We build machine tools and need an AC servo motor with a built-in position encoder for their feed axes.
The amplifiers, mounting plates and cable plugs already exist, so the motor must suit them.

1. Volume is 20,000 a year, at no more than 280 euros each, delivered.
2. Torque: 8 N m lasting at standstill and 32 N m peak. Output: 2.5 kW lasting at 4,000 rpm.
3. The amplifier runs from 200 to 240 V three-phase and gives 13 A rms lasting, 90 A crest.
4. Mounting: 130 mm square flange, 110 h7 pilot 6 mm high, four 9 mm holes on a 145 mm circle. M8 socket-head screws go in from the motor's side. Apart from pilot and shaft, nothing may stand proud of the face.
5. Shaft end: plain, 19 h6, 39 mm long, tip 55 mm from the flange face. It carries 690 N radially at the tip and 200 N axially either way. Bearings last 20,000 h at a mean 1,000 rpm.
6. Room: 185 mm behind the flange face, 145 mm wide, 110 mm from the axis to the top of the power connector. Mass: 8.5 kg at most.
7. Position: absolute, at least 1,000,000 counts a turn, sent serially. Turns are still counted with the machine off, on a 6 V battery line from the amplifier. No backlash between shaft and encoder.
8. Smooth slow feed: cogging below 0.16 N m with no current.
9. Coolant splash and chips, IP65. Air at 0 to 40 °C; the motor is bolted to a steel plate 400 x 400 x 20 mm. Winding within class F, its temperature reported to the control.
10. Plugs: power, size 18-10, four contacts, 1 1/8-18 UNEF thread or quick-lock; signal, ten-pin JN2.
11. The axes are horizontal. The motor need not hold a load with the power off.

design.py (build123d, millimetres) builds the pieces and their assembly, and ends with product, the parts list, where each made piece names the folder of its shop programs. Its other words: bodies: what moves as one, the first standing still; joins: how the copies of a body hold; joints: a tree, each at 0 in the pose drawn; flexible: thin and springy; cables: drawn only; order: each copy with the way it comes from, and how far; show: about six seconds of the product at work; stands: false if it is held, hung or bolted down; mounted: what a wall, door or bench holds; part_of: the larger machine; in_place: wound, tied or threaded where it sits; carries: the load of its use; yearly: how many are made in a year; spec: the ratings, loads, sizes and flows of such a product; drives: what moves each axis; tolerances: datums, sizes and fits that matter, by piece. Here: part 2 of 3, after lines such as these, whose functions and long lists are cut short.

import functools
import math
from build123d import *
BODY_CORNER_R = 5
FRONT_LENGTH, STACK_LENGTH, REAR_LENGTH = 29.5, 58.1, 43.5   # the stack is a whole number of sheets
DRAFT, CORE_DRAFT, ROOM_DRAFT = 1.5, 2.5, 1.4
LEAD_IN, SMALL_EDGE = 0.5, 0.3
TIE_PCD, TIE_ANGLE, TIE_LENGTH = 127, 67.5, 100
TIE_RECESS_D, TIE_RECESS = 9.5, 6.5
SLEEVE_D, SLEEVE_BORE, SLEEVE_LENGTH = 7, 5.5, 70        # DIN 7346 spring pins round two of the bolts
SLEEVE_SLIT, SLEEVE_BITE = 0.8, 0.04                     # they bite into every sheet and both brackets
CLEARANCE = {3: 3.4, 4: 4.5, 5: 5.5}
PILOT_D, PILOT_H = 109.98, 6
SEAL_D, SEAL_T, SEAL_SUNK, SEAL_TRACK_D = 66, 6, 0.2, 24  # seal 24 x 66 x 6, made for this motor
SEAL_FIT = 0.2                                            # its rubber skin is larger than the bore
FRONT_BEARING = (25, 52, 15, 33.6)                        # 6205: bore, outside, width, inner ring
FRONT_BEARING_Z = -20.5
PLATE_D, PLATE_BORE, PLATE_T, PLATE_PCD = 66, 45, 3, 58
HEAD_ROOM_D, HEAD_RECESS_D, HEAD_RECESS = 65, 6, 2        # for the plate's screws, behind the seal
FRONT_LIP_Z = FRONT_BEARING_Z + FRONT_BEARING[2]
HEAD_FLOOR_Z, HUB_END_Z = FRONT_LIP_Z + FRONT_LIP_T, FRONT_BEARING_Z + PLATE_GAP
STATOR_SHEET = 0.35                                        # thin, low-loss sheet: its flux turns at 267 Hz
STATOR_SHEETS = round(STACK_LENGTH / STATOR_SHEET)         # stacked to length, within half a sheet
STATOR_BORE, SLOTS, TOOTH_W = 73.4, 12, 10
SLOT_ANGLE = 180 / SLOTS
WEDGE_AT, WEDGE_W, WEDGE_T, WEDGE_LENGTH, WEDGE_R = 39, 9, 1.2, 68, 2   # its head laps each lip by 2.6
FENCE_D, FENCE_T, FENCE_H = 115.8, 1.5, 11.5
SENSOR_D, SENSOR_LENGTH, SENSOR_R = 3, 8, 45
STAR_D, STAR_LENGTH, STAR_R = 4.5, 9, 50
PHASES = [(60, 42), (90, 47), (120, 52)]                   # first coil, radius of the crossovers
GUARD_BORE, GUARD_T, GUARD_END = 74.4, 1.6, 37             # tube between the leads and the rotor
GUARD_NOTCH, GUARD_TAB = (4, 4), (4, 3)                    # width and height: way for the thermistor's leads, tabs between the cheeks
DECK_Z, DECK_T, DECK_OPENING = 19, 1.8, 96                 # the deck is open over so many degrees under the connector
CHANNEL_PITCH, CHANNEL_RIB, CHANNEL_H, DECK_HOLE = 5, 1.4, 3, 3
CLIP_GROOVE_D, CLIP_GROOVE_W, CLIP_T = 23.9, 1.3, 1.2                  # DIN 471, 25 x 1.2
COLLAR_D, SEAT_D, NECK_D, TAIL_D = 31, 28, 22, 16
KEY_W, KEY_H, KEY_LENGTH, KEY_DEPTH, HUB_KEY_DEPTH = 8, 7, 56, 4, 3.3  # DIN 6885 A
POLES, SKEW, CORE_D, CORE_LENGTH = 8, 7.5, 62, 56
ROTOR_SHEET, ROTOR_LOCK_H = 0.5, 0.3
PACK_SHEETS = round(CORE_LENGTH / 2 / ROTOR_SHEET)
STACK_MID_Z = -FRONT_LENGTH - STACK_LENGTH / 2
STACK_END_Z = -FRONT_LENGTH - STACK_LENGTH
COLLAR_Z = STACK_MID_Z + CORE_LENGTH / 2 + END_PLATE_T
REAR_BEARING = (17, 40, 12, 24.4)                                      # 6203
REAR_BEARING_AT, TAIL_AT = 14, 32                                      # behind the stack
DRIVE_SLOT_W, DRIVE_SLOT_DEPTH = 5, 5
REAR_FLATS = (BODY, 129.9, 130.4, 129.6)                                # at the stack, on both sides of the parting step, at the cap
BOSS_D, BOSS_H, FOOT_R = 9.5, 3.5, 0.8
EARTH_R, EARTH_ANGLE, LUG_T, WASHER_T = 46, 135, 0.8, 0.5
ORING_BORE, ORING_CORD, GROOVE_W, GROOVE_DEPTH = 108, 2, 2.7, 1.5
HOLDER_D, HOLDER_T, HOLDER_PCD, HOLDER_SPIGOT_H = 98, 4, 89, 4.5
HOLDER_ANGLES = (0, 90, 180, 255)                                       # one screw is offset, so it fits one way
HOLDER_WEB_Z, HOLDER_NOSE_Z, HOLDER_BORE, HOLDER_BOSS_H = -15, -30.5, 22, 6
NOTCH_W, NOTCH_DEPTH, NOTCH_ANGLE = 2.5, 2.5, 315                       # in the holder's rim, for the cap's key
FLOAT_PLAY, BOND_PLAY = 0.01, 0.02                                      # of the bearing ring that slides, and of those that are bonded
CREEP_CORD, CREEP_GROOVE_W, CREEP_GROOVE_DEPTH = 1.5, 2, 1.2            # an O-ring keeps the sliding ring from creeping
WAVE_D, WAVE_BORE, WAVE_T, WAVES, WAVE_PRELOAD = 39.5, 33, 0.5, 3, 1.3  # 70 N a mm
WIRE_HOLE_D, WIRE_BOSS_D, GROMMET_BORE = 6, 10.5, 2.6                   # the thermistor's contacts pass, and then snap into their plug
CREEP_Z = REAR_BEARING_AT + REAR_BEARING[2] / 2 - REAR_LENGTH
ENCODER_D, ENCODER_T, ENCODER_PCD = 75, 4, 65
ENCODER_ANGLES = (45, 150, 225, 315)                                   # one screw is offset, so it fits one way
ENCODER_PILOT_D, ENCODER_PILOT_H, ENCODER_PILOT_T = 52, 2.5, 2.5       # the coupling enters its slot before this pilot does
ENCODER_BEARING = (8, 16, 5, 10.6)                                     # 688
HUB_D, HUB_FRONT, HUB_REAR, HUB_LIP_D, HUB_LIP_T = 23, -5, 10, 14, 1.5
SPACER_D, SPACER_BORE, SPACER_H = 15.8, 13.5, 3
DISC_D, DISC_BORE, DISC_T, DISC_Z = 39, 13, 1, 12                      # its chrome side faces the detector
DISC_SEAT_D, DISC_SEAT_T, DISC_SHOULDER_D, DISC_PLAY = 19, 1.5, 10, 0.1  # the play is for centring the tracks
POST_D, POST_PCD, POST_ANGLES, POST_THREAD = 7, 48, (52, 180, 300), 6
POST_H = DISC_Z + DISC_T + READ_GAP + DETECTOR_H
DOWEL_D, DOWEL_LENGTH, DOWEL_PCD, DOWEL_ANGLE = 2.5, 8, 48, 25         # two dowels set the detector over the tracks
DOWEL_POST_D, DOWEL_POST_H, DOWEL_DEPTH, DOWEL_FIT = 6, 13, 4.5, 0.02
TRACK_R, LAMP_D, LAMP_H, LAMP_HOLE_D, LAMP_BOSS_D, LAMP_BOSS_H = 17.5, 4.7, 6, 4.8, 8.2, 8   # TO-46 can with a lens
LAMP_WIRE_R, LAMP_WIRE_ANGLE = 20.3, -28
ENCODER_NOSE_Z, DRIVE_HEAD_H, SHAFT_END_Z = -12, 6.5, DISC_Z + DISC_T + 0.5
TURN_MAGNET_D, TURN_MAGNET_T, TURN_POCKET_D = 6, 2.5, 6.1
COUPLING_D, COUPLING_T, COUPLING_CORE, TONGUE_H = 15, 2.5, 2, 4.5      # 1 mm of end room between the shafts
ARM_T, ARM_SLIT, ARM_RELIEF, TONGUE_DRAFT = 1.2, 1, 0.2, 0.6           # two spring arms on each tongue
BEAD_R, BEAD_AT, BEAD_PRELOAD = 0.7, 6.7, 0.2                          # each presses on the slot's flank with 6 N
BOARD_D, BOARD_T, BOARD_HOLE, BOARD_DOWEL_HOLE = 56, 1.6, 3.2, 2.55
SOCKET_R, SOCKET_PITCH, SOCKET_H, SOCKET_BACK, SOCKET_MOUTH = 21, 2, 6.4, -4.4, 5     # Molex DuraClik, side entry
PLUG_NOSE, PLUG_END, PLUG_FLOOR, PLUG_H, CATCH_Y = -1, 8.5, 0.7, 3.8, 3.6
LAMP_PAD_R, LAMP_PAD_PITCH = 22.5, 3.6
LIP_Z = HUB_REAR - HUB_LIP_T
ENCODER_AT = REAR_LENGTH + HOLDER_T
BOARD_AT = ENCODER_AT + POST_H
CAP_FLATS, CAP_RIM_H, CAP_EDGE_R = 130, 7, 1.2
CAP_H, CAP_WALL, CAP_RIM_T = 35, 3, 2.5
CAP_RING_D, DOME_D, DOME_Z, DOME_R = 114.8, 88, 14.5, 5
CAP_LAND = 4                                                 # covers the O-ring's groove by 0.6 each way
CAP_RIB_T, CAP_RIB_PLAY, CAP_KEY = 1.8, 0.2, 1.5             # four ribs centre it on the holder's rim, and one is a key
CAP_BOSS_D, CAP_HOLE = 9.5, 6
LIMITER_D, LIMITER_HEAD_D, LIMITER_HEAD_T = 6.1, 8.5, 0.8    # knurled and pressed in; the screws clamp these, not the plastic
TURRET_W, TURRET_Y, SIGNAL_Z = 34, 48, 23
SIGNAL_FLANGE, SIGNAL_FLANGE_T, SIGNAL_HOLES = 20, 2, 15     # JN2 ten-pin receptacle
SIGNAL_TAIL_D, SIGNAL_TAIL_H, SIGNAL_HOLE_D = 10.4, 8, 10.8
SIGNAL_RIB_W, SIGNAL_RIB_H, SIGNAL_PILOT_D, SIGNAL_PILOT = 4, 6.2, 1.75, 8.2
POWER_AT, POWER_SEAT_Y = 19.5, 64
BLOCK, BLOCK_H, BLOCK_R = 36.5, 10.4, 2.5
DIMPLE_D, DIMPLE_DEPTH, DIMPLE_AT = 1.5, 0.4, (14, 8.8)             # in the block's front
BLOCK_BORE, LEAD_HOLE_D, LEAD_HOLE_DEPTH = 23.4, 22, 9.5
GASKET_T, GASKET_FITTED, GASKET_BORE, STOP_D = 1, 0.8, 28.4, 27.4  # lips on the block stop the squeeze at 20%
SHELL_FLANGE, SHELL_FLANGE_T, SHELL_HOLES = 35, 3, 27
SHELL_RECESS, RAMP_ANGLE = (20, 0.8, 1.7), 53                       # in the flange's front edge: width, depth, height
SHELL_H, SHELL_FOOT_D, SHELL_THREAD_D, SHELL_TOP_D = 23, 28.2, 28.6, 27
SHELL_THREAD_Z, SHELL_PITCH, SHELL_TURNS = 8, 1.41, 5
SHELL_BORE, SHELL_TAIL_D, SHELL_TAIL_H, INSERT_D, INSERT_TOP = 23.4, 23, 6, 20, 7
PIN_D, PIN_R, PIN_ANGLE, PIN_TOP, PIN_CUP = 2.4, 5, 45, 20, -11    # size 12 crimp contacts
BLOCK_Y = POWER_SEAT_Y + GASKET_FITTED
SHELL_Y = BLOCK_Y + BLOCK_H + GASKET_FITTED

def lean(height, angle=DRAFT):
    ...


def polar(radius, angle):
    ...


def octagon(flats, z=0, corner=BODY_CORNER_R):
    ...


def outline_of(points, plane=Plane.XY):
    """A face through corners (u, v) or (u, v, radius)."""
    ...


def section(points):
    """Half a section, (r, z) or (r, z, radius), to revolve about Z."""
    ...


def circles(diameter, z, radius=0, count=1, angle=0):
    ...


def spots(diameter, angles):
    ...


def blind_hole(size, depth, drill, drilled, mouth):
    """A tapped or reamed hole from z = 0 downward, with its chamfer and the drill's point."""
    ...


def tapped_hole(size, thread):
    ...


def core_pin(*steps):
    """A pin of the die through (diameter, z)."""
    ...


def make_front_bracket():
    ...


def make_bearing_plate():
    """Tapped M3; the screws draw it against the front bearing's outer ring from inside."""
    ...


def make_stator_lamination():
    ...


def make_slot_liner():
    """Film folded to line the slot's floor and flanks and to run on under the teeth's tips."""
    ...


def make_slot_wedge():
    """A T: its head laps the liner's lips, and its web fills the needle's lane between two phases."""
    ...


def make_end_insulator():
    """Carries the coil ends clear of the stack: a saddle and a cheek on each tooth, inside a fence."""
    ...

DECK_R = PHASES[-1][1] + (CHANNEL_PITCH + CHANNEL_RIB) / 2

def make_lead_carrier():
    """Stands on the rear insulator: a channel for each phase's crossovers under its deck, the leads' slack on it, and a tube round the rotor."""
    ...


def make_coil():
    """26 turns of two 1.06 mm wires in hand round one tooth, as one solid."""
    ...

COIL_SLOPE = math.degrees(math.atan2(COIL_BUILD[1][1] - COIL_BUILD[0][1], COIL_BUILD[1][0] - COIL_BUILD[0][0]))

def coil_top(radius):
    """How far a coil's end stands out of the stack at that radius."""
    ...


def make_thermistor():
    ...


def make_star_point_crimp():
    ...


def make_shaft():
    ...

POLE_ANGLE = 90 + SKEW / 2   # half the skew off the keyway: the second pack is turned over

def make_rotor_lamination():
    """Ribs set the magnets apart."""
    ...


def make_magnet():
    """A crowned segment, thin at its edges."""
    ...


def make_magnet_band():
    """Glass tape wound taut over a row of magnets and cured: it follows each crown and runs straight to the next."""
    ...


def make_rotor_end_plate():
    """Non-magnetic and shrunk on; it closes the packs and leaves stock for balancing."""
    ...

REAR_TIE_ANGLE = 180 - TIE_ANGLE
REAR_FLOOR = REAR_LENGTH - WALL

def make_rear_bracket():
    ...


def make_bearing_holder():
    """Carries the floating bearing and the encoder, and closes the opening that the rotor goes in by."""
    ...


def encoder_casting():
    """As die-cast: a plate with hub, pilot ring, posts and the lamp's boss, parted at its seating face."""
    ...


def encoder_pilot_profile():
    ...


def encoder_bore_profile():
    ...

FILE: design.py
def make_encoder_base():
    with BuildPart() as base:
        add(encoder_casting())
        split(bisect_by=Plane.XY.offset(POST_H), keep=Keep.BOTTOM)
        pilot, bore = encoder_pilot_profile(), encoder_bore_profile()
        revolve(section([*pilot, (pilot[-1][0], -ENCODER_PILOT_H)]), Axis.Z, mode=Mode.SUBTRACT)
        revolve(section([(0, HUB_FRONT), *bore, (0, bore[-1][1])]), Axis.Z, mode=Mode.SUBTRACT)
        with Locations(spots(ENCODER_PCD, ENCODER_ANGLES)):
            Hole(CLEARANCE[4] / 2, ENCODER_T + 1)
        with PolarLocations(ENCODER_PCD / 2, 1, 270):
            Hole(WIRE_HOLE_D / 2, ENCODER_T + 1)
        with PolarLocations(LAMP_WIRE_R, 1, LAMP_WIRE_ANGLE):
            Hole(WIRE_HOLE_D / 2, ENCODER_T + 1)
        with Locations((TRACK_R, 0)):
            Hole(LAMP_HOLE_D / 2, LAMP_BOSS_H + 1)
        with Locations((0, 0, POST_H)), Locations(spots(POST_PCD, POST_ANGLES)):
            add(tapped_hole(3, POST_THREAD), mode=Mode.SUBTRACT)
        with Locations((0, 0, DOWEL_POST_H)), PolarLocations(DOWEL_PCD / 2, 2, DOWEL_ANGLE):
            add(blind_hole(DOWEL_D - DOWEL_FIT, DOWEL_DEPTH, DOWEL_D - 0.2, DOWEL_DEPTH + 1, DOWEL_D + 2 * SMALL_EDGE), mode=Mode.SUBTRACT)
    return base.part


def encoder_shaft_profile():
    """From the magnet's end to the drive head."""
    r, head_z = (ENCODER_BEARING[0] - BOND_PLAY) / 2, ENCODER_NOSE_Z + DRIVE_HEAD_H
    shoulder_z = LIP_Z - 2 * ENCODER_BEARING[2] - SPACER_H
    return [(r - SMALL_EDGE, SHAFT_END_Z), (r, SHAFT_END_Z - LEAD_IN), (r, shoulder_z), (DISC_SHOULDER_D / 2, shoulder_z), (DISC_SHOULDER_D / 2, head_z), (TAIL_D / 2, head_z)]


def make_encoder_shaft():
    """Goes in from the front, so that a push on its slotted head ends at the bearings and not at the disc."""
    half = DRIVE_SLOT_W / 2
    slot = [(half + LEAD_IN, ENCODER_NOSE_Z), (half, ENCODER_NOSE_Z + LEAD_IN), (half, ENCODER_NOSE_Z + DRIVE_SLOT_DEPTH)]
    with BuildPart() as shaft:
        revolve(section([(0, SHAFT_END_Z), *encoder_shaft_profile(), (TAIL_D / 2, ENCODER_NOSE_Z), (0, ENCODER_NOSE_Z)]), Axis.Z)
        with Locations((0, 0, SHAFT_END_Z)):
            Hole(TURN_POCKET_D / 2, TURN_MAGNET_T)
        extrude(section(slot + [(-x, z) for x, z in slot[::-1]]), TAIL_D, both=True, mode=Mode.SUBTRACT)
    return shaft.part


def disc_seat_profile():
    r = (DISC_BORE - DISC_PLAY) / 2
    return [(r - SMALL_EDGE, SHAFT_END_Z), (r, SHAFT_END_Z - SMALL_EDGE), (r, DISC_Z), (DISC_SEAT_D / 2, DISC_Z)]


def make_disc_hub():
    """Carries the code disc, and stands on the rear bearing's inner ring."""
    bore_r, under = ENCODER_BEARING[0] / 2, DISC_Z - DISC_SEAT_T
    with BuildPart() as hub:
        revolve(section([(bore_r, SHAFT_END_Z), *disc_seat_profile(), (DISC_SEAT_D / 2, under), (DISC_SHOULDER_D / 2, under), (DISC_SHOULDER_D / 2, LIP_Z), (bore_r, LIP_Z)]), Axis.Z)
    return hub.part


def make_bearing_spacer():
    """Between the encoder bearings' outer rings."""
    with BuildPart() as spacer:
        with BuildSketch():
            Circle(SPACER_D / 2)
            Circle(SPACER_BORE / 2, mode=Mode.SUBTRACT)
        extrude(amount=SPACER_H)
    return spacer.part


def coupling_tongue():
    """Along X, toward +Z: a stiff blade on one flank of the slot, and two beaded spring arms on the other."""
    flank, tip = DRIVE_SLOT_W / 2, COUPLING_T / 2 + TONGUE_H
    back = flank - ARM_RELIEF
    with BuildPart() as tongue:
        with BuildSketch() as plan:
            with Locations((0, -flank)):
                Rectangle(COUPLING_D, flank + back, align=(Align.CENTER, Align.MIN))
            with Locations((0, flank + BEAD_PRELOAD - BEAD_R)), GridLocations(2 * BEAD_AT, 1, 2, 1):
                Circle(BEAD_R)
            with Locations((0, back - ARM_T - ARM_SLIT / 2)), GridLocations(2 * flank + COUPLING_D, 1, 2, 1):
                SlotOverall(COUPLING_D, ARM_SLIT, mode=Mode.SUBTRACT)
        extrude(plan.sketch, COUPLING_T / 2, taper=TONGUE_DRAFT)
        mirror(about=Plane.XY, mode=Mode.REPLACE)
        extrude(plan.sketch, tip, taper=TONGUE_DRAFT)
        for start, way in ((LEAD_IN - flank, -1), (back, 1)):   # lead-ins on the blade and the beads
            extrude(outline_of([(start, tip), (start + way, tip), (start + way, tip - 3)], Plane.YZ), COUPLING_D, both=True, mode=Mode.SUBTRACT)
    return tongue.part


def make_encoder_coupling():
    """An Oldham cross slide: two tongues square to each other, sprung in their slots, so that neither tolerance nor wear leaves backlash."""
    with BuildPart() as coupling:
        for turn in ((0, 180, 0), (0, 0, -90)):
            add(coupling_tongue(), rotation=turn)
        Hole(COUPLING_CORE / 2, TONGUE_H + COUPLING_T)
    return coupling.part


def lamp_pad(side):
    """Where a lead of the lamp goes through the board."""
    return tuple(a + b for a, b in zip(polar(LAMP_PAD_R, LAMP_WIRE_ANGLE), polar(side * LAMP_PAD_PITCH / 2, LAMP_WIRE_ANGLE + 90)))


def make_encoder_board():
    """The detector and its capacitor are on the underside, over the disc's tracks; all else is on top."""
    with BuildPart() as board:
        with BuildSketch():
            Circle(BOARD_D / 2)
            with Locations(spots(POST_PCD, POST_ANGLES)):
                Circle(BOARD_HOLE / 2, mode=Mode.SUBTRACT)
            # A hole for the dowel beside the detector, a slot for the other
            with PolarLocations(DOWEL_PCD / 2, 1, DOWEL_ANGLE):
                Circle(BOARD_DOWEL_HOLE / 2, mode=Mode.SUBTRACT)
            with PolarLocations(DOWEL_PCD / 2, 1, DOWEL_ANGLE + 180):
                SlotOverall(BOARD_DOWEL_HOLE + 1, BOARD_DOWEL_HOLE, mode=Mode.SUBTRACT)
        extrude(amount=BOARD_T)
    return board.part


# ================================================================ cap and connector block
def turret_block(inset, z0, z1):
    """The flat-faced bay that carries the signal receptacle; only its inside leans toward the face."""
    with BuildPart() as bay:
        for z in (z0, z1):
            with BuildSketch(Plane.XY.offset(z)) as plan:
                front = TURRET_Y - inset - (lean(z - z0, 0.7) if inset else 0)
                with Locations((0, front)):
                    Rectangle(TURRET_W - 2 * inset - 2 * lean(z - z0), front - 20, align=(Align.CENTER, Align.MAX))
                fillet(plan.vertices().group_by(Axis.Y)[-1], 4 - inset)
        loft(ruled=True)
    return bay.part


SIGNAL_FACE = Plane((0, TURRET_Y, SIGNAL_Z), x_dir=(1, 0, 0), z_dir=(0, 1, 0))
DOME_TOP_R = DOME_D / 2 - lean(CAP_H - DOME_Z, 3)


@functools.cache
def cap_body():
    with BuildPart() as body:
        loft([octagon(CAP_FLATS), octagon(CAP_FLATS - 2 * lean(CAP_RIM_H), CAP_RIM_H)], ruled=True)
        fillet(body.faces().sort_by(Axis.Z)[-1].edges(), CAP_EDGE_R)
        # Dome over the encoder
        revolve(section([(0, CAP_RIM_H), (CAP_RING_D / 2, CAP_RIM_H), (DOME_D / 2, DOME_Z, DOME_R), (DOME_TOP_R, CAP_H, DOME_R), (0, CAP_H)]), Axis.Z)
        add(turret_block(0, CAP_RIM_H, CAP_H))
    return body.part


def signal_holes():
    """The signal receptacle's hole and its screws' pilot holes."""
    with BuildPart() as holes:
        with BuildSketch(SIGNAL_FACE):
            Circle(SIGNAL_HOLE_D / 2 + 0.05)
        extrude(amount=-CAP_WALL - 1, taper=1)
        with BuildSketch(SIGNAL_FACE):
            with GridLocations(SIGNAL_HOLES, SIGNAL_HOLES, 2, 2):
                Circle(SIGNAL_PILOT_D / 2)
        extrude(amount=-SIGNAL_PILOT, taper=0.5)
    return holes.part


def cap_hollow():
    """The room under the dome, round the ribs that stand against the holder's rim."""
    land_r, deck = CAP_RING_D / 2 - CAP_LAND, CAP_RIM_H - CAP_WALL
    with BuildPart() as hollow:
        revolve(section([(0, 0), (land_r, 0), (land_r - 0.2, deck + 1.8, 2), (DOME_D / 2 - CAP_WALL, DOME_Z - 1.7, DOME_R + CAP_WALL),
                         (DOME_TOP_R - CAP_WALL + 0.2, CAP_H - CAP_WALL, DOME_R - CAP_WALL), (0, CAP_H - CAP_WALL)]), Axis.Z)
        with BuildSketch(Plane.XY.offset(LEAD_IN)):
            for radius, count in ((HOLDER_D / 2 + CAP_RIB_PLAY, 4), (HOLDER_D / 2 - CAP_KEY, 1)):
                with PolarLocations(radius, count, NOTCH_ANGLE):
                    Rectangle(2 * CAP_LAND, CAP_RIB_T, align=(Align.MIN, Align.CENTER))
        extrude(amount=DOME_Z, taper=-0.6, mode=Mode.SUBTRACT)
    return hollow.part


def make_cap():
    with BuildPart() as cap:
        add(cap_body())
        add(cap_hollow(), mode=Mode.SUBTRACT)
        add(turret_block(CAP_WALL, CAP_RIM_H - CAP_WALL, CAP_H - CAP_WALL), mode=Mode.SUBTRACT)
        # The rim is cored out between its wall, the sealing ring and the screw bosses
        add(cap_channels(), mode=Mode.SUBTRACT)
        extrude(circles(CAP_HOLE, 0, TIE_PCD / 2, 4, REAR_TIE_ANGLE), CAP_RIM_H, mode=Mode.SUBTRACT)
        # Ribs for the signal receptacle's screws
        with BuildSketch(Plane.XY.offset(CAP_H - CAP_WALL)):
            with Locations((0, TURRET_Y - CAP_WALL - SIGNAL_RIB_H / 2 + 0.5)), GridLocations(SIGNAL_HOLES, 1, 2, 1):
                Rectangle(SIGNAL_RIB_W + 0.2, SIGNAL_RIB_H + 1.4)
        extrude(amount=DOME_Z - 1.5 - CAP_H + CAP_WALL, taper=0.6)
        add(signal_holes(), mode=Mode.SUBTRACT)
    return cap.part


def cap_channels():
    depth = CAP_RIM_H - CAP_WALL
    with BuildPart() as channels:
        extrude(octagon(CAP_FLATS - 2 * CAP_RIM_T, 0, BODY_CORNER_R - CAP_RIM_T), depth, taper=DRAFT)
        Cone(CAP_RING_D / 2, CAP_RING_D / 2 + lean(depth), depth, align=(Align.CENTER, Align.CENTER, Align.MIN), mode=Mode.SUBTRACT)
        with BuildSketch(Plane.XY.offset(depth)):
            with PolarLocations(TIE_PCD / 2, 4, REAR_TIE_ANGLE):
                Circle(CAP_BOSS_D / 2)
                Rectangle(2 * CAP_BOSS_D, 2)
        extrude(amount=-depth, taper=DRAFT, mode=Mode.SUBTRACT)
    return channels.part


def block_casting():
    with BuildPart() as block:
        with BuildSketch():
            RectangleRounded(BLOCK, BLOCK, BLOCK_R)
        extrude(amount=BLOCK_H, taper=DRAFT)
        for z, way in ((0, -1), (BLOCK_H, 1)):
            extrude(circles(STOP_D, z), way * GASKET_FITTED, taper=5)
        add(core_pin((BLOCK_BORE + 2 * lean(BLOCK_H + 2 * GASKET_FITTED, 3), -GASKET_FITTED), (BLOCK_BORE, BLOCK_H + GASKET_FITTED)), mode=Mode.SUBTRACT)
        with BuildSketch():
            with GridLocations(SHELL_HOLES, SHELL_HOLES, 2, 2):
                Circle(CLEARANCE[3] / 2 + lean(BLOCK_H, 3))
        extrude(amount=BLOCK_H, taper=3, mode=Mode.SUBTRACT)
    return block.part


DIMPLE = Plane((DIMPLE_AT[0], BLOCK / 2 - lean(DIMPLE_AT[1]), DIMPLE_AT[1]), z_dir=(0, 1, 0))


def make_connector_block():
    with BuildPart() as block:
        add(block_casting())
        with Locations(DIMPLE):
            add(core_pin((DIMPLE_D, 1), (DIMPLE_D, -DIMPLE_DEPTH), (0.1, -DIMPLE_DEPTH - 0.3 * DIMPLE_D)), mode=Mode.SUBTRACT)
    return block.part


def make_connector_gasket():
    with BuildPart() as gasket:
        with BuildSketch():
            RectangleRounded(BLOCK, BLOCK, BLOCK_R)
            Circle(GASKET_BORE / 2, mode=Mode.SUBTRACT)
            with GridLocations(SHELL_HOLES, SHELL_HOLES, 2, 2):
                Circle(CLEARANCE[3] / 2, mode=Mode.SUBTRACT)
        extrude(amount=GASKET_T)
    return gasket.part


# ================================================================ bought pieces
def cap_screw(d, length):
    head, key = {3: (5.5, 2.5), 4: (7, 3), 5: (8.5, 4)}[d]
    with BuildPart() as screw:
        revolve(section([(0, -length), (0.38 * d, -length), (d / 2, 0.12 * d - length), (d / 2, 0), (head / 2, 0), (head / 2, 0.9 * d), (head / 2 - 0.1 * d, d), (0, d)]), Axis.Z)
        with BuildSketch(Plane.XY.offset(d)):
            RegularPolygon(key / 2, 6, major_radius=False)
        extrude(amount=-0.55 * d, mode=Mode.SUBTRACT)
    return screw.part


def pan_screw(d, length, point=0):
    head, height = {2.2: (4.2, 1.8), 3: (5.6, 2.4), 4: (8, 3.1)}[d]
    tip = [(0.2, -length), (d / 2, point - length)] if point else [(0.38 * d, -length), (d / 2, 0.12 * d - length)]
    with BuildPart() as screw:
        revolve(section([(0, -length), *tip, (d / 2, 0), (head / 2, 0), (head / 2, height, 0.5 * height), (0, height)]), Axis.Z)
        with BuildSketch(Plane.XY.offset(height)):
            Rectangle(0.5 * head, 0.12 * head)
            Rectangle(0.12 * head, 0.5 * head)
        extrude(amount=-0.55 * height, mode=Mode.SUBTRACT)
    return screw.part


def make_tie_bolt():
    return cap_screw(5, TIE_LENGTH)


def make_plate_screw():
    return cap_screw(3, 20)


def make_holder_screw():
    return cap_screw(4, 12)


def make_cap_screw():
    return cap_screw(4, 16)


def make_connector_screw():
    return pan_screw(3, 20)


def make_board_screw():
    return pan_screw(3, 6)


def make_earth_screw():
    return pan_screw(4, 8)


def make_receptacle_screw():
    return pan_screw(2.2, 9.5, 1.8)


def make_earth_washer():
    """A spring washer, drawn pressed flat."""
    with BuildPart() as washer:
        with BuildSketch():
            Circle(4.5)
            Circle(2.15, mode=Mode.SUBTRACT)
        extrude(amount=WASHER_T)
    return washer.part


def make_cap_limiter():
    bore_r, r, head_r = CLEARANCE[4] / 2, LIMITER_D / 2, LIMITER_HEAD_D / 2
    with BuildPart() as limiter:
        revolve(section([(bore_r, 0), (r, 0), (r, CAP_RIM_H), (head_r, CAP_RIM_H), (head_r, CAP_RIM_H + LIMITER_HEAD_T), (bore_r, CAP_RIM_H + LIMITER_HEAD_T)]), Axis.Z)
    return limiter.part


def make_dowel_sleeve():
    """A slotted spring pin, drawn as it sits; free, it is 7.4 across."""
    r = (SLEEVE_D + SLEEVE_BITE) / 2
    with BuildPart() as sleeve:
        revolve(section([(SLEEVE_BORE / 2, 0), (r - SMALL_EDGE, 0), (r, 1), (r, SLEEVE_LENGTH - 1), (r - SMALL_EDGE, SLEEVE_LENGTH), (SLEEVE_BORE / 2, SLEEVE_LENGTH)]), Axis.Z)
        Box(SLEEVE_D, SLEEVE_SLIT, SLEEVE_LENGTH, align=(Align.MIN, Align.CENTER, Align.MIN), mode=Mode.SUBTRACT)
    return sleeve.part


def make_board_dowel():
    with BuildPart() as dowel:
        Cylinder(DOWEL_D / 2, DOWEL_LENGTH, align=(Align.CENTER, Align.CENTER, Align.MIN))
        chamfer(dowel.edges().filter_by(GeomType.CIRCLE), SMALL_EDGE)
    return dowel.part


def make_key():
    with BuildPart() as key:
        with BuildSketch():
            SlotOverall(KEY_LENGTH - 0.2, KEY_W)
        extrude(amount=KEY_H)
        chamfer(key.edges().filter_by(Plane.XY), 0.3)
    return key.part


def raceway(bore, outside, ring):
    """Pitch radius and radius of the balls."""
    ball_r = 0.145 * (outside - bore)
    return ring / 2 + 0.68 * ball_r, ball_r


def inner_ring(bore, outside, width, ring):
    edge, (pitch_r, ball_r) = width / 25, raceway(bore, outside, ring)
    with BuildPart() as part:
        revolve(section([(bore / 2 + edge, 0), (ring / 2, 0), (ring / 2, width), (bore / 2 + edge, width), (bore / 2, width - edge), (bore / 2, edge)]), Axis.Z)
        with Locations((0, 0, width / 2)):
            Torus(pitch_r, ball_r + 0.02, mode=Mode.SUBTRACT)
    return part.part


def outer_ring(bore, outside, width, ring):
    """With both seals, and the balls as one ring."""
    edge, (pitch_r, ball_r) = width / 25, raceway(bore, outside, ring)
    lip, land = ring / 2 + 0.3, pitch_r + 0.68 * ball_r
    side = [(lip, edge), (land, edge), (land, 0), (outside / 2 - edge, 0), (outside / 2, edge)]
    with BuildPart() as part:
        revolve(section(side + [(r, width - z) for r, z in side[::-1]]), Axis.Z)
        with Locations((0, 0, width / 2)):
            Torus(pitch_r, ball_r)
    return part.part


def make_front_bearing_inner():
    return inner_ring(*FRONT_BEARING)


def make_front_bearing_outer():
    return outer_ring(*FRONT_BEARING)


def make_rear_bearing_inner():
    return inner_ring(*REAR_BEARING)


def make_rear_bearing_outer():
    return outer_ring(*REAR_BEARING)


def make_encoder_bearing_inner():
    return inner_ring(*ENCODER_BEARING)


def make_encoder_bearing_outer():
    return outer_ring(*ENCODER_BEARING)


def make_circlip():
    with BuildPart() as clip:
        with BuildSketch():
            with Locations((0, -0.6)):
                Circle(CLIP_GROOVE_D / 2 + 2.4)
            with Locations((-3, 14), (3, 14)):
                Circle(2.3)
                Circle(1, mode=Mode.SUBTRACT)
            Circle(CLIP_GROOVE_D / 2, mode=Mode.SUBTRACT)
            with Locations((0, 14)):
                Rectangle(1.6, 8, mode=Mode.SUBTRACT)
        extrude(amount=CLIP_T)
    return clip.part


WAVE_ROOM = REAR_LENGTH + HOLDER_WEB_Z - REAR_BEARING_AT - REAR_BEARING[2]


def make_wave_washer():
    """Its free height is more than its room: it preloads both bearings."""
    swing = (WAVE_ROOM + WAVE_PRELOAD - WAVE_T) / 2
    with BuildPart() as washer:
        for start in (0, 180):
            rims = [Edge.make_spline([(*polar(d / 2, a), swing * math.cos(math.radians(WAVES * a)) - WAVE_T / 2) for a in range(start, start + 181, 5)])
                    for d in (WAVE_BORE, WAVE_D)]
            extrude(Face.make_surface_from_curves(*rims), WAVE_T, dir=(0, 0, 1))
    return washer.part


def make_shaft_seal():
    """Rubber on a steel case, with a sprung lip and a dust lip; stepped face with eight pairs of ribs."""
    r, lip, top = (SEAL_D + SEAL_FIT) / 2, SEAL_TRACK_D / 2, SEAL_T
    face = [(r - 0.4, top), (31, top), (30.8, top - 0.3), (27.2, top - 0.3), (27, top - 0.7), (24.2, top - 0.7), (24, top - 0.3), (18.7, top - 0.3),
            (18.5, top - 1), (17.9, top - 1), (17.7, top - 0.3), (15.6, top - 0.3), (15.2, top - 0.7), (13.2, top - 0.7), (lip, top), (lip, top - 0.5)]
    back = [(13, top - 2), (13, 3), (lip - 0.2, 1.6), (13, 0.6), (15.4, 0.6, 0.6), (15.4, 2.6, 0.6), (14.4, 2.8), (15.4, 3.6), (r - 2.2, 3.6), (r - 2.2, 0)]
    with BuildPart() as seal:
        revolve(section([(r - 0.3, 0), (r, 0.8), (r, top - 0.4), *face, *back]), Axis.Z)
        with BuildSketch(Plane.XY.offset(top - 0.8)):
            with PolarLocations(25.6, 8), GridLocations(1, 2.2, 1, 2):
                Rectangle(3.2, 0.6)
        extrude(amount=0.6)
    return seal.part


def o_ring(bore, cord):
    with BuildPart() as ring:
        Torus((bore + cord) / 2, cord / 2)
    return ring.part


def make_cap_o_ring():
    return o_ring(ORING_BORE, ORING_CORD)


def make_bearing_o_ring():
    return o_ring(REAR_BEARING[1], CREEP_CORD)


def make_signal_o_ring():
    return o_ring(13, 1.5)


def make_code_disc():
    with BuildPart() as disc:
        with BuildSketch():
            Circle(DISC_D / 2)
            Circle(DISC_BORE / 2, mode=Mode.SUBTRACT)
        extrude(amount=DISC_T)
    return disc.part


def make_turn_magnet():
    with BuildPart() as magnet:
        Cylinder(TURN_MAGNET_D / 2, TURN_MAGNET_T, align=(Align.CENTER, Align.CENTER, Align.MIN))
        chamfer(magnet.edges().filter_by(GeomType.CIRCLE), 0.15)
    return magnet.part


def make_encoder_lamp():
    """A point source at the focus of the can's lens."""
    r = LAMP_D / 2
    with BuildPart() as lamp:
        revolve(section([(0, 0), (r + 0.4, 0), (r + 0.4, 0.3), (r, 0.3), (r, LAMP_H - 1.5), (r - 0.3, LAMP_H - 1.5), (r - 0.9, LAMP_H, 1.6), (0, LAMP_H)]), Axis.Z)
        with BuildSketch():
            with GridLocations(2.5, 1, 2, 1):
                Rectangle(0.5, 0.5)
        extrude(amount=-4)
    return lamp.part


def slit_grommet(length):
    """Its slit is not drawn."""
    r, bore_r = WIRE_HOLE_D / 2, GROMMET_BORE / 2
    with BuildPart() as grommet:
        revolve(section([(bore_r, -length), (r - 0.3, -length), (r + 0.05, 0.8 - length), (r + 0.05, 0), (r + 1, 0), (r + 1, 1, 0.4), (bore_r, 1, 0.4)]), Axis.Z)
    return grommet.part


def make_lamp_grommet():
    return slit_grommet(ENCODER_T + 1)


def make_thermistor_grommet():
    return slit_grommet(ENCODER_T + HOLDER_T + HOLDER_SPIGOT_H + 1)


def wire_socket(poles):
    """The plug's latch catches in a window of the roof."""
    corner = (Align.CENTER, Align.MIN, Align.MIN)
    with BuildPart() as socket:
        with Locations((0, SOCKET_BACK, 0)):
            Box(SOCKET_PITCH * (poles + 1) + 2, SOCKET_MOUTH - SOCKET_BACK, SOCKET_H, align=corner)
        with Locations((0, PLUG_NOSE, PLUG_FLOOR)):
            Box(SOCKET_PITCH * (poles + 1) + 0.1, PLUG_END, SOCKET_H - 2 * PLUG_FLOOR, align=corner, mode=Mode.SUBTRACT)
        with Locations((0, CATCH_Y - 1.1, PLUG_FLOOR)):
            Box(2, 1.2, SOCKET_H, align=corner, mode=Mode.SUBTRACT)
    return socket.part


def wire_plug(poles):
    """Housing and latch arm, without contacts and keying ribs."""
    top, arm = PLUG_FLOOR + PLUG_H, SOCKET_H - PLUG_FLOOR - 0.05
    with BuildPart() as plug:
        with Locations((0, PLUG_NOSE, PLUG_FLOOR)):
            Box(SOCKET_PITCH * (poles + 1), PLUG_END - PLUG_NOSE, PLUG_H, align=(Align.CENTER, Align.MIN, Align.MIN))
        extrude(outline_of([(PLUG_END, top), (PLUG_END, arm), (CATCH_Y, arm), (CATCH_Y, arm + 0.4), (CATCH_Y - 1, arm), (CATCH_Y - 1, arm - 0.4),
                            (PLUG_END - 0.6, arm - 0.4), (PLUG_END - 0.6, top)], Plane.YZ), 0.9, both=True)
    return plug.part


def make_signal_socket():
    return wire_socket(6)


def make_thermistor_socket():
    return wire_socket(2)


def make_signal_plug():
    return wire_plug(6)


def make_thermistor_plug():
    return wire_plug(2)


def make_earth_lug():
    with BuildPart() as lug:
        with BuildSketch():
            Circle(4)
            Rectangle(9, 4, align=(Align.MIN, Align.CENTER))
            Circle(2.15, mode=Mode.SUBTRACT)
        extrude(amount=LUG_T)
        with BuildSketch(Plane.YZ.offset(6)):
            with Locations((0, 2.1)):
                Circle(2.1)
        extrude(amount=6)
    return lug.part


def bayonet_ramp():
    """One of the three grooves that a quick-lock plug runs down."""
    r = SHELL_TOP_D / 2
    with BuildPart() as ramp:
        with BuildLine() as path:
            Helix(26, 7.5, r, center=(0, 0, SHELL_H - 6.5))
        with BuildSketch(Plane.XZ):
            with Locations((r, SHELL_H - 6.5)):
                Polygon((-0.9, -0.7), (0.5, -1.4), (0.5, 1.4), (-0.9, 0.7), align=None)
        sweep(path=path.line, is_frenet=True)
    return ramp.part


def make_power_shell():
    """Its thread is drawn as rings."""
    root_r, crest_r = SHELL_TOP_D / 2, SHELL_THREAD_D / 2
    thread = [p for k in range(SHELL_TURNS) for p in ((root_r, SHELL_THREAD_Z + k * SHELL_PITCH + 0.1), (crest_r, SHELL_THREAD_Z + (k + 0.45) * SHELL_PITCH),
                                                      (crest_r, SHELL_THREAD_Z + (k + 0.55) * SHELL_PITCH), (root_r, SHELL_THREAD_Z + (k + 1) * SHELL_PITCH - 0.1))]
    with BuildPart() as shell:
        revolve(section([(INSERT_D / 2, -SHELL_TAIL_H), (SHELL_TAIL_D / 2, -SHELL_TAIL_H), (SHELL_TAIL_D / 2, 0), (SHELL_FOOT_D / 2, 0), (SHELL_FOOT_D / 2, SHELL_THREAD_Z - 0.6),
                         *thread, (root_r, SHELL_H - 0.4), (root_r - 0.4, SHELL_H), (SHELL_BORE / 2, SHELL_H), (SHELL_BORE / 2, INSERT_TOP), (INSERT_D / 2, INSERT_TOP)]), Axis.Z)
        ramp = bayonet_ramp()
        with PolarLocations(0, 3, RAMP_ANGLE):
            add(ramp, mode=Mode.SUBTRACT)
        with BuildSketch():
            RectangleRounded(SHELL_FLANGE, SHELL_FLANGE, 2.5)
            Circle(SHELL_TAIL_D / 2, mode=Mode.SUBTRACT)
            with GridLocations(SHELL_HOLES, SHELL_HOLES, 2, 2):
                Circle(1.6, mode=Mode.SUBTRACT)
        extrude(amount=SHELL_FLANGE_T)
        with Locations((0, SHELL_FLANGE / 2, SHELL_FLANGE_T)):
            Box(*SHELL_RECESS, align=(Align.CENTER, Align.MAX, Align.MAX), mode=Mode.SUBTRACT)
        with Locations((0, SHELL_BORE / 2 - 0.3, INSERT_TOP)):
            Box(1.6, 1.8, SHELL_H - INSERT_TOP - 2, align=(Align.CENTER, Align.CENTER, Align.MIN))   # polarising key
    return shell.part


def make_power_insert():
    with BuildPart() as insert:
        with BuildSketch(Plane.XY.offset(-SHELL_TAIL_H)):
            Circle(INSERT_D / 2)
            with PolarLocations(PIN_R, 4, PIN_ANGLE):
                Circle(PIN_D / 2, mode=Mode.SUBTRACT)
        extrude(amount=SHELL_TAIL_H + INSERT_TOP)
    return insert.part


def make_power_pin():
    with BuildPart() as pin:
        revolve(section([(0, PIN_CUP), (1.8, PIN_CUP), (1.8, -SHELL_TAIL_H), (PIN_D / 2, -SHELL_TAIL_H), (PIN_D / 2, PIN_TOP, 1.1), (0, PIN_TOP)]), Axis.Z)
    return pin.part


def make_signal_receptacle():
    with BuildPart() as receptacle:
        with BuildSketch():
            RectangleRounded(SIGNAL_FLANGE, SIGNAL_FLANGE, 2.5)
            with GridLocations(SIGNAL_HOLES, SIGNAL_HOLES, 2, 2):
                Circle(1.25, mode=Mode.SUBTRACT)
        extrude(amount=SIGNAL_FLANGE_T)
        revolve(section([(0, -SIGNAL_TAIL_H), (SIGNAL_TAIL_D / 2, -SIGNAL_TAIL_H), (SIGNAL_TAIL_D / 2, 0), (7, 0), (7, 7), (6.3, 7), (6.3, 8.5), (7, 8.5), (7, 11.5),
                         (6.5, 12), (5.5, 12), (5.5, 4), (0, 4)]), Axis.Z)
        revolve(section([(6.5, 0), (8.5, 0), (8.5, 1.15), (6.5, 1.15)]), Axis.Z, mode=Mode.SUBTRACT)
        with BuildSketch(Plane.XY.offset(4)):
            with Locations([(2.2 * (k - (n - 1) / 2), 2.2 * row) for row, n in ((-1, 3), (0, 4), (1, 3)) for k in range(n)]):
                Circle(0.4)
        extrude(amount=5)
    return receptacle.part


# ================================================================ where things stand
AXIS_Z = REAR_FLATS[2] / 2
FRONT = Plane((0, 0, AXIS_Z), x_dir=(0, 1, 0), z_dir=(1, 0, 0)).location
TURNED_OVER = Rot(0, 180, 0)
REAR = FRONT * Pos(0, 0, STACK_END_Z) * TURNED_OVER
MIDDLE = REAR * Pos(0, 0, -STACK_LENGTH / 2)
JOINT = REAR * Pos(0, 0, REAR_LENGTH)

ENCODER = REAR * Pos(0, 0, ENCODER_AT)
UPWARD = Rot(-90, 0, 0)
POWER = REAR * Pos(0, SHELL_Y, POWER_AT) * UPWARD
SIGNAL = JOINT * SIGNAL_FACE.location
EARTH = REAR * Pos(*polar(EARTH_R, EARTH_ANGLE), REAR_FLOOR - BOSS_H) * Rot(0, 0, EARTH_ANGLE + 115) * Rot(180, 0, 0)
SENSOR = REAR * Rot(0, 0, 270) * Pos(SENSOR_R, 0, coil_top(SENSOR_R)) * Rot(0, -COIL_SLOPE, 0)
STAR = REAR * Rot(0, 0, 60) * Pos(STAR_R, 0, coil_top(STAR_R)) * Rot(0, -COIL_SLOPE, 0)
LAMP = ENCODER * Pos(TRACK_R, 0, -0.3)
ENCODER_BEARINGS = [ENCODER * Pos(0, 0, LIP_Z - ENCODER_BEARING[2] - k * (ENCODER_BEARING[2] + SPACER_H)) for k in range(2)]
SOCKETS = [ENCODER * Rot(0, 0, turn) * Pos(0, SOCKET_R, POST_H + BOARD_T) for turn in (0, 180)]
PACKS = [FRONT * Pos(0, 0, STACK_MID_Z), FRONT * Pos(0, 0, STACK_MID_Z) * TURNED_OVER]


def circle_of(frame, diameter, count, angle=0, z=0):
    return [frame * Rot(0, 0, angle + 360 * k / count) * Pos(diameter / 2, 0, z) for k in range(count)]


def screws_of(frame, diameter, angles, z):
    return [frame * Pos(*at, z) for at in spots(diameter, angles)]


def square_of(frame, pitch, z):
    return [frame * Pos(x * pitch / 2, y * pitch / 2, z) for x in (-1, 1) for y in (-1, 1)]


if __name__ == "__main__":
    stator_lamination, rotor_lamination, magnet = make_stator_lamination(), make_rotor_lamination(), make_magnet()
    insulator, liner, wedge, coil, end_plate = make_end_insulator(), make_slot_liner(), make_slot_wedge(), make_coil(), make_rotor_end_plate()
    sleeve, tie_bolt, plate_screw, holder_screw, cap_bolt = make_dowel_sleeve(), make_tie_bolt(), make_plate_screw(), make_holder_screw(), make_cap_screw()
    board_screw, connector_screw, receptacle_screw = make_board_screw(), make_connector_screw(), make_receptacle_screw()
    small_inner, small_outer, gasket, pin = make_encoder_bearing_inner(), make_encoder_bearing_outer(), make_connector_gasket(), make_power_pin()
    limiter, band, dowel, squeeze = make_cap_limiter(), make_magnet_band(), make_board_dowel(), (GASKET_T - GASKET_FITTED) / 2
    assembly = Compound(children=[
        FRONT * make_front_bracket(),  # Front bracket-1
        *[at * sleeve for at in circle_of(FRONT, TIE_PCD, 2, TIE_ANGLE, STACK_MID_Z - SLEEVE_LENGTH / 2)],  # Dowel sleeve
        FRONT * Pos(0, 0, FRONT_BEARING_Z) * make_front_bearing_outer(),  # Front bearing outer-1
        FRONT * Pos(0, 0, FRONT_BEARING_Z) * make_front_bearing_inner(),  # Front bearing inner-1
        FRONT * Pos(0, 0, FRONT_BEARING_Z - PLATE_T) * make_bearing_plate(),  # Bearing plate-1
        *[at * plate_screw for at in circle_of(FRONT, PLATE_PCD, 4, 45, HEAD_FLOOR_Z - HEAD_RECESS)],  # Plate screw, thread lock
        FRONT * Pos(0, 0, PILOT_H - SEAL_SUNK - SEAL_T) * make_shaft_seal(),  # Shaft seal-1
        *[FRONT * Pos(0, 0, -FRONT_LENGTH - STATOR_SHEET * (k + 1)) * stator_lamination for k in range(STATOR_SHEETS)],  # Stator lamination
        *[at * insulator for at in (FRONT * Pos(0, 0, -FRONT_LENGTH), REAR)],  # End insulator
        *[at * liner for at in circle_of(MIDDLE, 0, SLOTS, SLOT_ANGLE)],  # Slot liner
        *[at * coil for at in circle_of(MIDDLE, 0, SLOTS)],  # Coil
        *[at * Rot(0, 90, 0) * wedge for at in circle_of(MIDDLE, 2 * WEDGE_AT, SLOTS, SLOT_ANGLE)],  # Slot wedge
        SENSOR * make_thermistor(),  # Thermistor-1
        STAR * make_star_point_crimp(),  # Star point crimp-1
        REAR * make_lead_carrier(),  # Lead carrier-1
        REAR * make_rear_bracket(),  # Rear bracket-1
        EARTH * make_earth_lug(),  # Earth lug-1
        EARTH * Pos(0, 0, LUG_T) * make_earth_washer(),  # Earth washer-1
        EARTH * Pos(0, 0, LUG_T + WASHER_T) * make_earth_screw(),  # Earth screw-1
        *[at * tie_bolt for at in circle_of(FRONT, TIE_PCD, 4, TIE_ANGLE, -TIE_RECESS)],  # Tie bolt, thread lock
        FRONT * make_shaft(),  # Shaft-1
        FRONT * Pos(0, SEAT_D / 2 - KEY_DEPTH, STACK_MID_Z) * UPWARD * Rot(0, 0, 90) * make_key(),  # Key-1
        *[FRONT * Pos(0, 0, z) * TURNED_OVER * end_plate for z in (COLLAR_Z, STACK_MID_Z - CORE_LENGTH / 2)],  # Rotor end plate
        *[PACKS[0] * Pos(0, 0, ROTOR_SHEET * k) * rotor_lamination for k in reversed(range(PACK_SHEETS))],  # Rotor lamination
        *[PACKS[1] * Pos(0, 0, ROTOR_SHEET * k) * rotor_lamination for k in range(PACK_SHEETS)],  # Rotor lamination
        *[at * magnet for pack in PACKS for at in circle_of(pack, 0, POLES, POLE_ANGLE, CORE_LENGTH / 4)],  # Magnet
        *[pack * Rot(0, 0, POLE_ANGLE + 180 / POLES) * Pos(0, 0, CORE_LENGTH / 4) * band for pack in PACKS],  # Magnet band
        FRONT * Pos(0, 0, FRONT_LIP_Z) * make_circlip(),  # Circlip-1
        REAR * Pos(0, 0, REAR_BEARING_AT) * make_rear_bearing_inner(),  # Rear bearing inner-1
        REAR * Pos(0, 0, REAR_BEARING_AT) * make_rear_bearing_outer(),  # Rear bearing outer-1
        JOINT * Pos(0, 0, HOLDER_WEB_Z - WAVE_ROOM / 2) * make_wave_washer(),  # Wave washer-1
        JOINT * make_bearing_holder(),  # Bearing holder-1
        JOINT * Pos(0, 0, CREEP_Z) * make_bearing_o_ring(),  # Bearing O-ring-1
        *[at * holder_screw for at in screws_of(JOINT, HOLDER_PCD, HOLDER_ANGLES, HOLDER_T) + screws_of(ENCODER, ENCODER_PCD, ENCODER_ANGLES, ENCODER_T)],  # Holder screw, thread lock
        REAR * Pos(0, 0, (TAIL_AT + ENCODER_AT + ENCODER_NOSE_Z) / 2) * make_encoder_coupling(),  # Encoder coupling-1
        ENCODER * make_encoder_base(),  # Encoder base-1
        *[at * small_outer for at in ENCODER_BEARINGS],  # Encoder bearing outer
        *[at * small_inner for at in ENCODER_BEARINGS],  # Encoder bearing inner
        ENCODER_BEARINGS[0] * Pos(0, 0, -SPACER_H) * make_bearing_spacer(),  # Bearing spacer-1
        ENCODER * make_encoder_shaft(),  # Encoder shaft-1
        ENCODER * make_disc_hub(),  # Disc hub-1
        ENCODER * Pos(0, 0, DISC_Z) * make_code_disc(),  # Code disc-1
        ENCODER * Pos(0, 0, SHAFT_END_Z - TURN_MAGNET_T) * make_turn_magnet(),  # Turn magnet-1
        LAMP * make_encoder_lamp(),  # Encoder lamp-1
        *[at * dowel for at in circle_of(ENCODER, DOWEL_PCD, 2, DOWEL_ANGLE, DOWEL_POST_H - DOWEL_DEPTH)],  # Board dowel
        ENCODER * Pos(0, 0, POST_H) * make_encoder_board(),  # Encoder board-1
        *[at * board_screw for at in screws_of(ENCODER, POST_PCD, POST_ANGLES, POST_H + BOARD_T)],  # Board screw, thread lock
        ENCODER * Pos(0, -ENCODER_PCD / 2, ENCODER_T) * make_thermistor_grommet(),  # Thermistor grommet-1
        ENCODER * Pos(*polar(LAMP_WIRE_R, LAMP_WIRE_ANGLE), ENCODER_T) * make_lamp_grommet(),  # Lamp grommet-1
        SOCKETS[0] * make_signal_socket(),  # Signal socket-1
        SOCKETS[0] * make_signal_plug(),  # Signal plug-1
        SOCKETS[1] * make_thermistor_socket(),  # Thermistor socket-1
        SOCKETS[1] * make_thermistor_plug(),  # Thermistor plug-1
        JOINT * Pos(0, 0, -GROOVE_DEPTH / 2) * make_cap_o_ring(),  # Cap O-ring-1
        JOINT * make_cap(),  # Cap-1
        *[at * limiter for at in circle_of(JOINT, TIE_PCD, 4, REAR_TIE_ANGLE)],  # Cap limiter
        *[at * cap_bolt for at in circle_of(JOINT, TIE_PCD, 4, REAR_TIE_ANGLE, CAP_RIM_H + LIMITER_HEAD_T)],  # Cap screw, thread lock
        SIGNAL * Pos(0, 0, 0.575) * make_signal_o_ring(),  # Signal O-ring-1
        SIGNAL * make_signal_receptacle(),  # Signal receptacle-1
        *[at * receptacle_screw for at in square_of(SIGNAL, SIGNAL_HOLES, SIGNAL_FLANGE_T)],  # Receptacle screw
        *[POWER * Pos(0, 0, y - SHELL_Y - squeeze) * gasket for y in (POWER_SEAT_Y, BLOCK_Y + BLOCK_H)],  # Connector gasket
        POWER * Pos(0, 0, BLOCK_Y - SHELL_Y) * make_connector_block(),  # Connector block-1
        POWER * make_power_shell(),  # Power receptacle shell-1
        POWER * make_power_insert(),  # Power receptacle insert-1
        *[at * pin for at in circle_of(POWER, 2 * PIN_R, 4, PIN_ANGLE)],  # Power receptacle pin
        *[at * connector_screw for at in square_of(POWER, SHELL_HOLES, SHELL_FLANGE_T)],  # Connector screw, thread lock
    ])


# ================================================================ wiring
def point(frame, at, way):
    """A cable's point and heading, from a piece's frame."""
    here = (frame * Pos(*at)).position
    heading = ((frame * Pos(Vector(at) + Vector(way))).position - here).normalized()
    return ["frame", [round(v, 2) for v in here], [round(v, 3) for v in heading]]


def cable(d, finish, *points):
    return {"d": d, "finish": finish, "through": list(points)}


def over_coils(radius, angle):
    return point(REAR * Rot(0, 0, angle), (radius, 0, CROSSOVER_Z), (0, 1, 0))


def coil_end(radius, angle, side):
    """Where the wire leaves (side 1) or enters (side -1) the coil at that angle."""
    return point(REAR * Rot(0, 0, angle), (radius, 4 * side, coil_top(radius)), (0, 1, 0.6 * side))


LEAD, FINE_WIRE = 2.6, 0.8                          # sleeved power wires and signal wires
HAIRPIN, LEAD_LAYERS = (40.4, 56.2), (21, 26, 30)   # radii and heights of the power leads' slack
CROSSOVER_Z = DECK_Z - DECK_T - CHANNEL_H / 2
FRONTWARD, REARWARD, UP, DOWN = [1, 0, 0], [-1, 0, 0], [0, 0, 1], [0, 0, -1]


def winding_cables():
    """Each phase runs through every third coil and on to the star point, in glass-silicone sleeving and in a channel of its own."""
    for first, radius in PHASES:
        for start in range(first, first + 270, 90):
            yield cable(LEAD, "white plastic", coil_end(radius, start, 1), *(over_coils(radius, start + a) for a in (28, 45, 62)), coil_end(radius, start + 90, -1))
        last, mouth = first + 270, (radius - PHASES[1][1]) * 0.3
        drift = STAR_R + mouth - radius
        yield cable(LEAD, "white plastic", coil_end(radius, last, 1), *(over_coils(radius, a) for a in range(last + 28, 380, 18)),
                    point(REAR * Rot(0, 0, 42), (radius + drift / 3, 0, CROSSOVER_Z - CHANNEL_H - 0.2), (drift / 12, 1, 0)),
                    point(STAR, (mouth, -STAR_LENGTH / 2, STAR_D / 2), (0, 1, 0)))


def along_ring(radius, angle, z, way, rise=0):
    return point(REAR * Rot(0, 0, angle), (radius, 0, z), (0, way, rise))


def service_loop(angle, way, z):
    """A hairpin laced down on the carrier's deck, outside its tube, so that the receptacle can be lifted."""
    inner, outer = HAIRPIN
    return [along_ring(inner, angle, z, way), point(REAR * Rot(0, 0, angle), ((inner + outer) / 2, way * (outer - inner) / 2, z), (1, 0, 0)),
            along_ring(outer, angle, z, -way)]


def power_cables():
    """U, V, W and earth end in crimped contacts that snap into the receptacle; the sleeved splice at each phase's first coil is left out."""
    u, w, earth, v = (point(at, (0, 0, PIN_CUP), (0, 0, 1)) for at in circle_of(POWER, 2 * PIN_R, 4, PIN_ANGLE))
    starts = [point(REAR * Rot(0, 0, a), (r, 0, coil_top(r)), (0, 0, 1)) for a, r in PHASES]
    (low, middle, high), outer = LEAD_LAYERS, HAIRPIN[1]
    through_deck = point(REAR * Rot(0, 0, PHASES[0][0]), (PHASES[0][1], 0, DECK_Z - DECK_T / 2), (0, 0, 1))
    yield cable(LEAD, "red plastic", starts[0], through_deck, *service_loop(44, -1, middle), along_ring(outer, 77, low - 3.5, 1, -0.2), u)
    yield cable(LEAD, "white plastic", starts[1], along_ring(PHASES[1][1], 76, high - 3, -1, 0.5), *service_loop(44, -1, high), along_ring(outer, 77, middle - 1.5, 1, -0.2), v)
    yield cable(LEAD, "black plastic", starts[2], along_ring(50, 132, low, 1), *service_loop(166, 1, low), along_ring(outer, 136, low, -1),
                along_ring(outer, 103, low - 4, -1), w)
    yield cable(LEAD, "green plastic", point(EARTH, (12, 0, 2.1), (1, 0, 0)), *service_loop(172, 1, high), along_ring(outer, 136, middle, -1),
                along_ring(outer, 103, middle - 2.5, -1), earth)


def encoder_cables():
    socket_z, plug_y = BOARD_AT + BOARD_T + PLUG_FLOOR + PLUG_H / 2, SOCKET_R + PLUG_END
    hole_y, outside_y, notch_z = -ENCODER_PCD / 2, -DECK_R - 2.5, GUARD_END - GUARD_NOTCH[1] + 1.5
    for side in (-1, 1):
        # The thermistor's leads run round the carrier's deck and through the notch in its tube
        x = 0.6 * side
        yield cable(FINE_WIRE, "blue plastic", point(SENSOR, (SENSOR_LENGTH / 2, x, SENSOR_D / 2), (1, 0, 0)), point(REAR, (x, outside_y + 3, FENCE_H + 1.3), (0, -1, 0)),
                    point(REAR, (x, outside_y, FENCE_H + 4.3), (0, 0, 1)), point(REAR, (x, outside_y, notch_z - 8), (0, 0, 1)),
                    point(REAR, (x, outside_y + 8, notch_z), (0, 1, 0)), point(REAR, (x, hole_y - 3, notch_z), (0, 1, 0)), point(REAR, (x, hole_y, notch_z + 3), (0, 0, 1)),
                    point(REAR, (x, hole_y, socket_z - 3), (0, 0, 1)), point(REAR, (side * SOCKET_PITCH / 2, -plug_y, socket_z), (0, 1, 0)))
        hole = polar(LAMP_WIRE_R, LAMP_WIRE_ANGLE + 1.5 * side)
        yield cable(FINE_WIRE, "red plastic" if side > 0 else "black plastic", point(LAMP, (1.25 * side, 0, -4), (0, 0, -1)),
                    point(ENCODER, ((hole[0] + TRACK_R + 1.25 * side) / 2, hole[1] / 2, -9), (hole[0] - TRACK_R - 1.25 * side, hole[1], 0)),
                    point(ENCODER, (*hole, -4), (0, 0, 1)), point(ENCODER, (*hole, ENCODER_T + 2), (0, 0, 1)),
                    point(ENCODER, (*lamp_pad(side), POST_H), (0, 0, 1)))
    # The signal leads lie in a fold over the board, so that they can be plugged with the cap lifted
    bend, fold_y = 2.6, -8
    over_z = socket_z + 2 * bend
    top_z = over_z + bend
    for k, colour in enumerate(("red", "black", "yellow", "blue", "white", "green")):
        x = SOCKET_PITCH * (2.5 - k)
        fold = [(plug_y, top_z, -1, 0), (fold_y, top_z, -1, 0), (fold_y - bend, over_z, 0, -1), (fold_y, over_z - bend, 1, 0), (SOCKET_R + SOCKET_BACK - 2, over_z, 1, 0),
                (plug_y, over_z, 1, 0), (plug_y + bend, over_z - bend, 0, -1), (plug_y, socket_z, -1, 0)]
        yield cable(FINE_WIRE, f"{colour} plastic", point(SIGNAL, (0.7 * x, 0, -SIGNAL_TAIL_H), (0, 0, -1)), *(point(REAR, (x, y, z), (0, dy, dz)) for y, z, dy, dz in fold))


# ================================================================ the product
def copies(name, count, first=1):
    return [f"{name}-{k}" for k in range(first, first + count)]


def put(names, way, travel):
    return {"put": [names] if isinstance(names, str) else names, "from": way, "travel": travel}


def outward(place):
    return point(place, (0, 0, 0), (1, 0, 0))[2]


def pin_places(diameter, angle, z, position=0.04, **more):
    return [{"at": [round(x, 2), round(y, 2), z], "position": position, **more} for x, y in spots(diameter, (angle, angle + 180))]


def face_at(radius, z, place=0.05, angle=0):
    return {"at": [*(round(v, 2) for v in polar(radius, angle)), z], "place": place}


STATOR_STACK, ROTOR_STACK = copies("Stator lamination", STATOR_SHEETS), copies("Rotor lamination", 2 * PACK_SHEETS)
MAGNET_PLACES = [at for pack in PACKS for at in circle_of(pack, 0, POLES, POLE_ANGLE)]
FRONT_BALL_BEARING = "ball bearing 6205-2RS C3, sealed, 150 C grease"
REAR_BALL_BEARING = "ball bearing 6203-2RZ C3, sealed without contact, 150 C seals and grease"   # no lip rubs next to the encoder
POWER_RECEPTACLE = "power receptacle size 18-10, 4 crimp pins, 23 A 500 V, sealed, thread and bayonet"
POWER_PARTS = ["Power receptacle shell-1", "Power receptacle insert-1", *copies("Power receptacle pin", 4)]

product = {
    "name": "AC servo motor 8 N m, 4000 rpm",
    "yearly": 20000,
    "part_of": "machine tool feed axis",
    "stands": False,
    "mounted": ["Front bracket-1"],
    "pieces": {
        # Painted black all round, with the flange face and pilot bare; a piece has one outer finish
        "Front bracket": {"folder": "front_bracket", "material": "aluminium A380", "finish": "aluminium", "inside": "black paint"},
        "Rear bracket": {"folder": "rear_bracket", "material": "aluminium A380", "finish": "black paint"},
        "Bearing holder": {"folder": "bearing_holder", "material": "aluminium A380", "finish": "aluminium"},
        "Bearing plate": {"folder": "bearing_plate", "material": "structural steel S355", "finish": "blackened steel"},
        # The sheets come varnished and leave the die as a locked pack, which is painted once it is impregnated
        "Stator lamination": {"folder": "stator_lamination", "material": "electrical steel M270-35A", "finish": "black paint", "inside": "steel"},
        "End insulator": {"folder": "end_insulator", "material": "PPS-GF40", "finish": "black plastic"},
        "Lead carrier": {"folder": "lead_carrier", "material": "PPS-GF40", "finish": "black plastic"},
        # The liners are class F polyester film faced with aramid paper
        "Slot liner": {"folder": "slot_liner", "material": "PET", "finish": "white plastic"},
        "Slot wedge": {"folder": "slot_wedge", "material": "PPS-GF40", "finish": "black plastic"},
        "Shaft": {"folder": "shaft", "material": "steel C45", "finish": "steel"},
        "Rotor lamination": {"folder": "rotor_lamination", "material": "electrical steel M400-50A", "finish": "steel"},
        "Rotor end plate": {"folder": "rotor_end_plate", "material": "stainless steel 304", "finish": "stainless steel"},
        "Encoder coupling": {"folder": "encoder_coupling", "material": "PPSU", "finish": "black plastic", "flexible": True},
        "Encoder base": {"folder": "encoder_base", "material": "aluminium A380", "finish": "aluminium"},
        "Encoder shaft": {"folder": "encoder_shaft", "material": "stainless steel 303", "finish": "stainless steel"},
        "Disc hub": {"folder": "disc_hub", "material": "stainless steel 303", "finish": "stainless steel"},
        "Bearing spacer": {"folder": "bearing_spacer", "material": "brass C360", "finish": "brass"},
        "Encoder board": {"folder": "encoder_board", "material": "FR4", "finish": "green plastic"},
        "Cap": {"folder": "cap", "material": "PBT-GF30 V0", "finish": "#c8202c plastic"},
        "Connector block": {"folder": "connector_block", "material": "aluminium A380", "finish": "black paint"},
        "Connector gasket": {"folder": "connector_gasket", "material": "rubber FKM", "finish": "black rubber"},
        "Coil": {"bought": "enamelled copper winding wire 2 x 1.06 mm, inverter grade, class H, 26 turns", "material": "copper", "finish": "copper", "grams": 69},
        "Thermistor": {"bought": "NTC thermistor 10 k in a double sleeve, 4 kV, 200 C", "material": "glass", "finish": "blue plastic", "grams": 1},
        "Star point crimp": {"bought": "insulated closed-end crimp splice 6 mm2, 30 A", "material": "copper", "finish": "white plastic", "grams": 1},
        "Magnet": {"bought": "NdFeB N42UH arc magnet 24 x 28 x 4.8, epoxy coated", "material": "NdFeB", "finish": "grey paint", "grams": 19},
        "Magnet band": {"bought": "resin-impregnated glass banding tape, class H, wound 0.25 thick", "material": "glass fibre", "finish": "#c9b878 plastic", "grams": 3},
        "Key": {"bought": "parallel key DIN 6885 A 8x7x56", "material": "steel C45", "finish": "steel", "grams": 24},
        "Circlip": {"bought": "circlip DIN 471 25x1.2", "material": "spring steel", "finish": "blackened steel", "grams": 2, "flexible": True},
        "Wave washer": {"bought": "wave spring washer 39.5x33x0.5 for bearing 6203, 90 N at 2.5 high", "material": "spring steel", "finish": "blackened steel", "grams": 1.5, "flexible": True},
        "Shaft seal": {"bought": "radial shaft seal 24x66x6 with dust lip and garter spring", "material": "rubber FKM", "finish": "black rubber", "grams": 28},
        "Front bearing inner": {"bought": FRONT_BALL_BEARING, "material": "bearing steel 100Cr6", "finish": "steel", "grams": 40},
        "Front bearing outer": {"bought": FRONT_BALL_BEARING, "material": "bearing steel 100Cr6", "finish": "steel", "grams": 90},
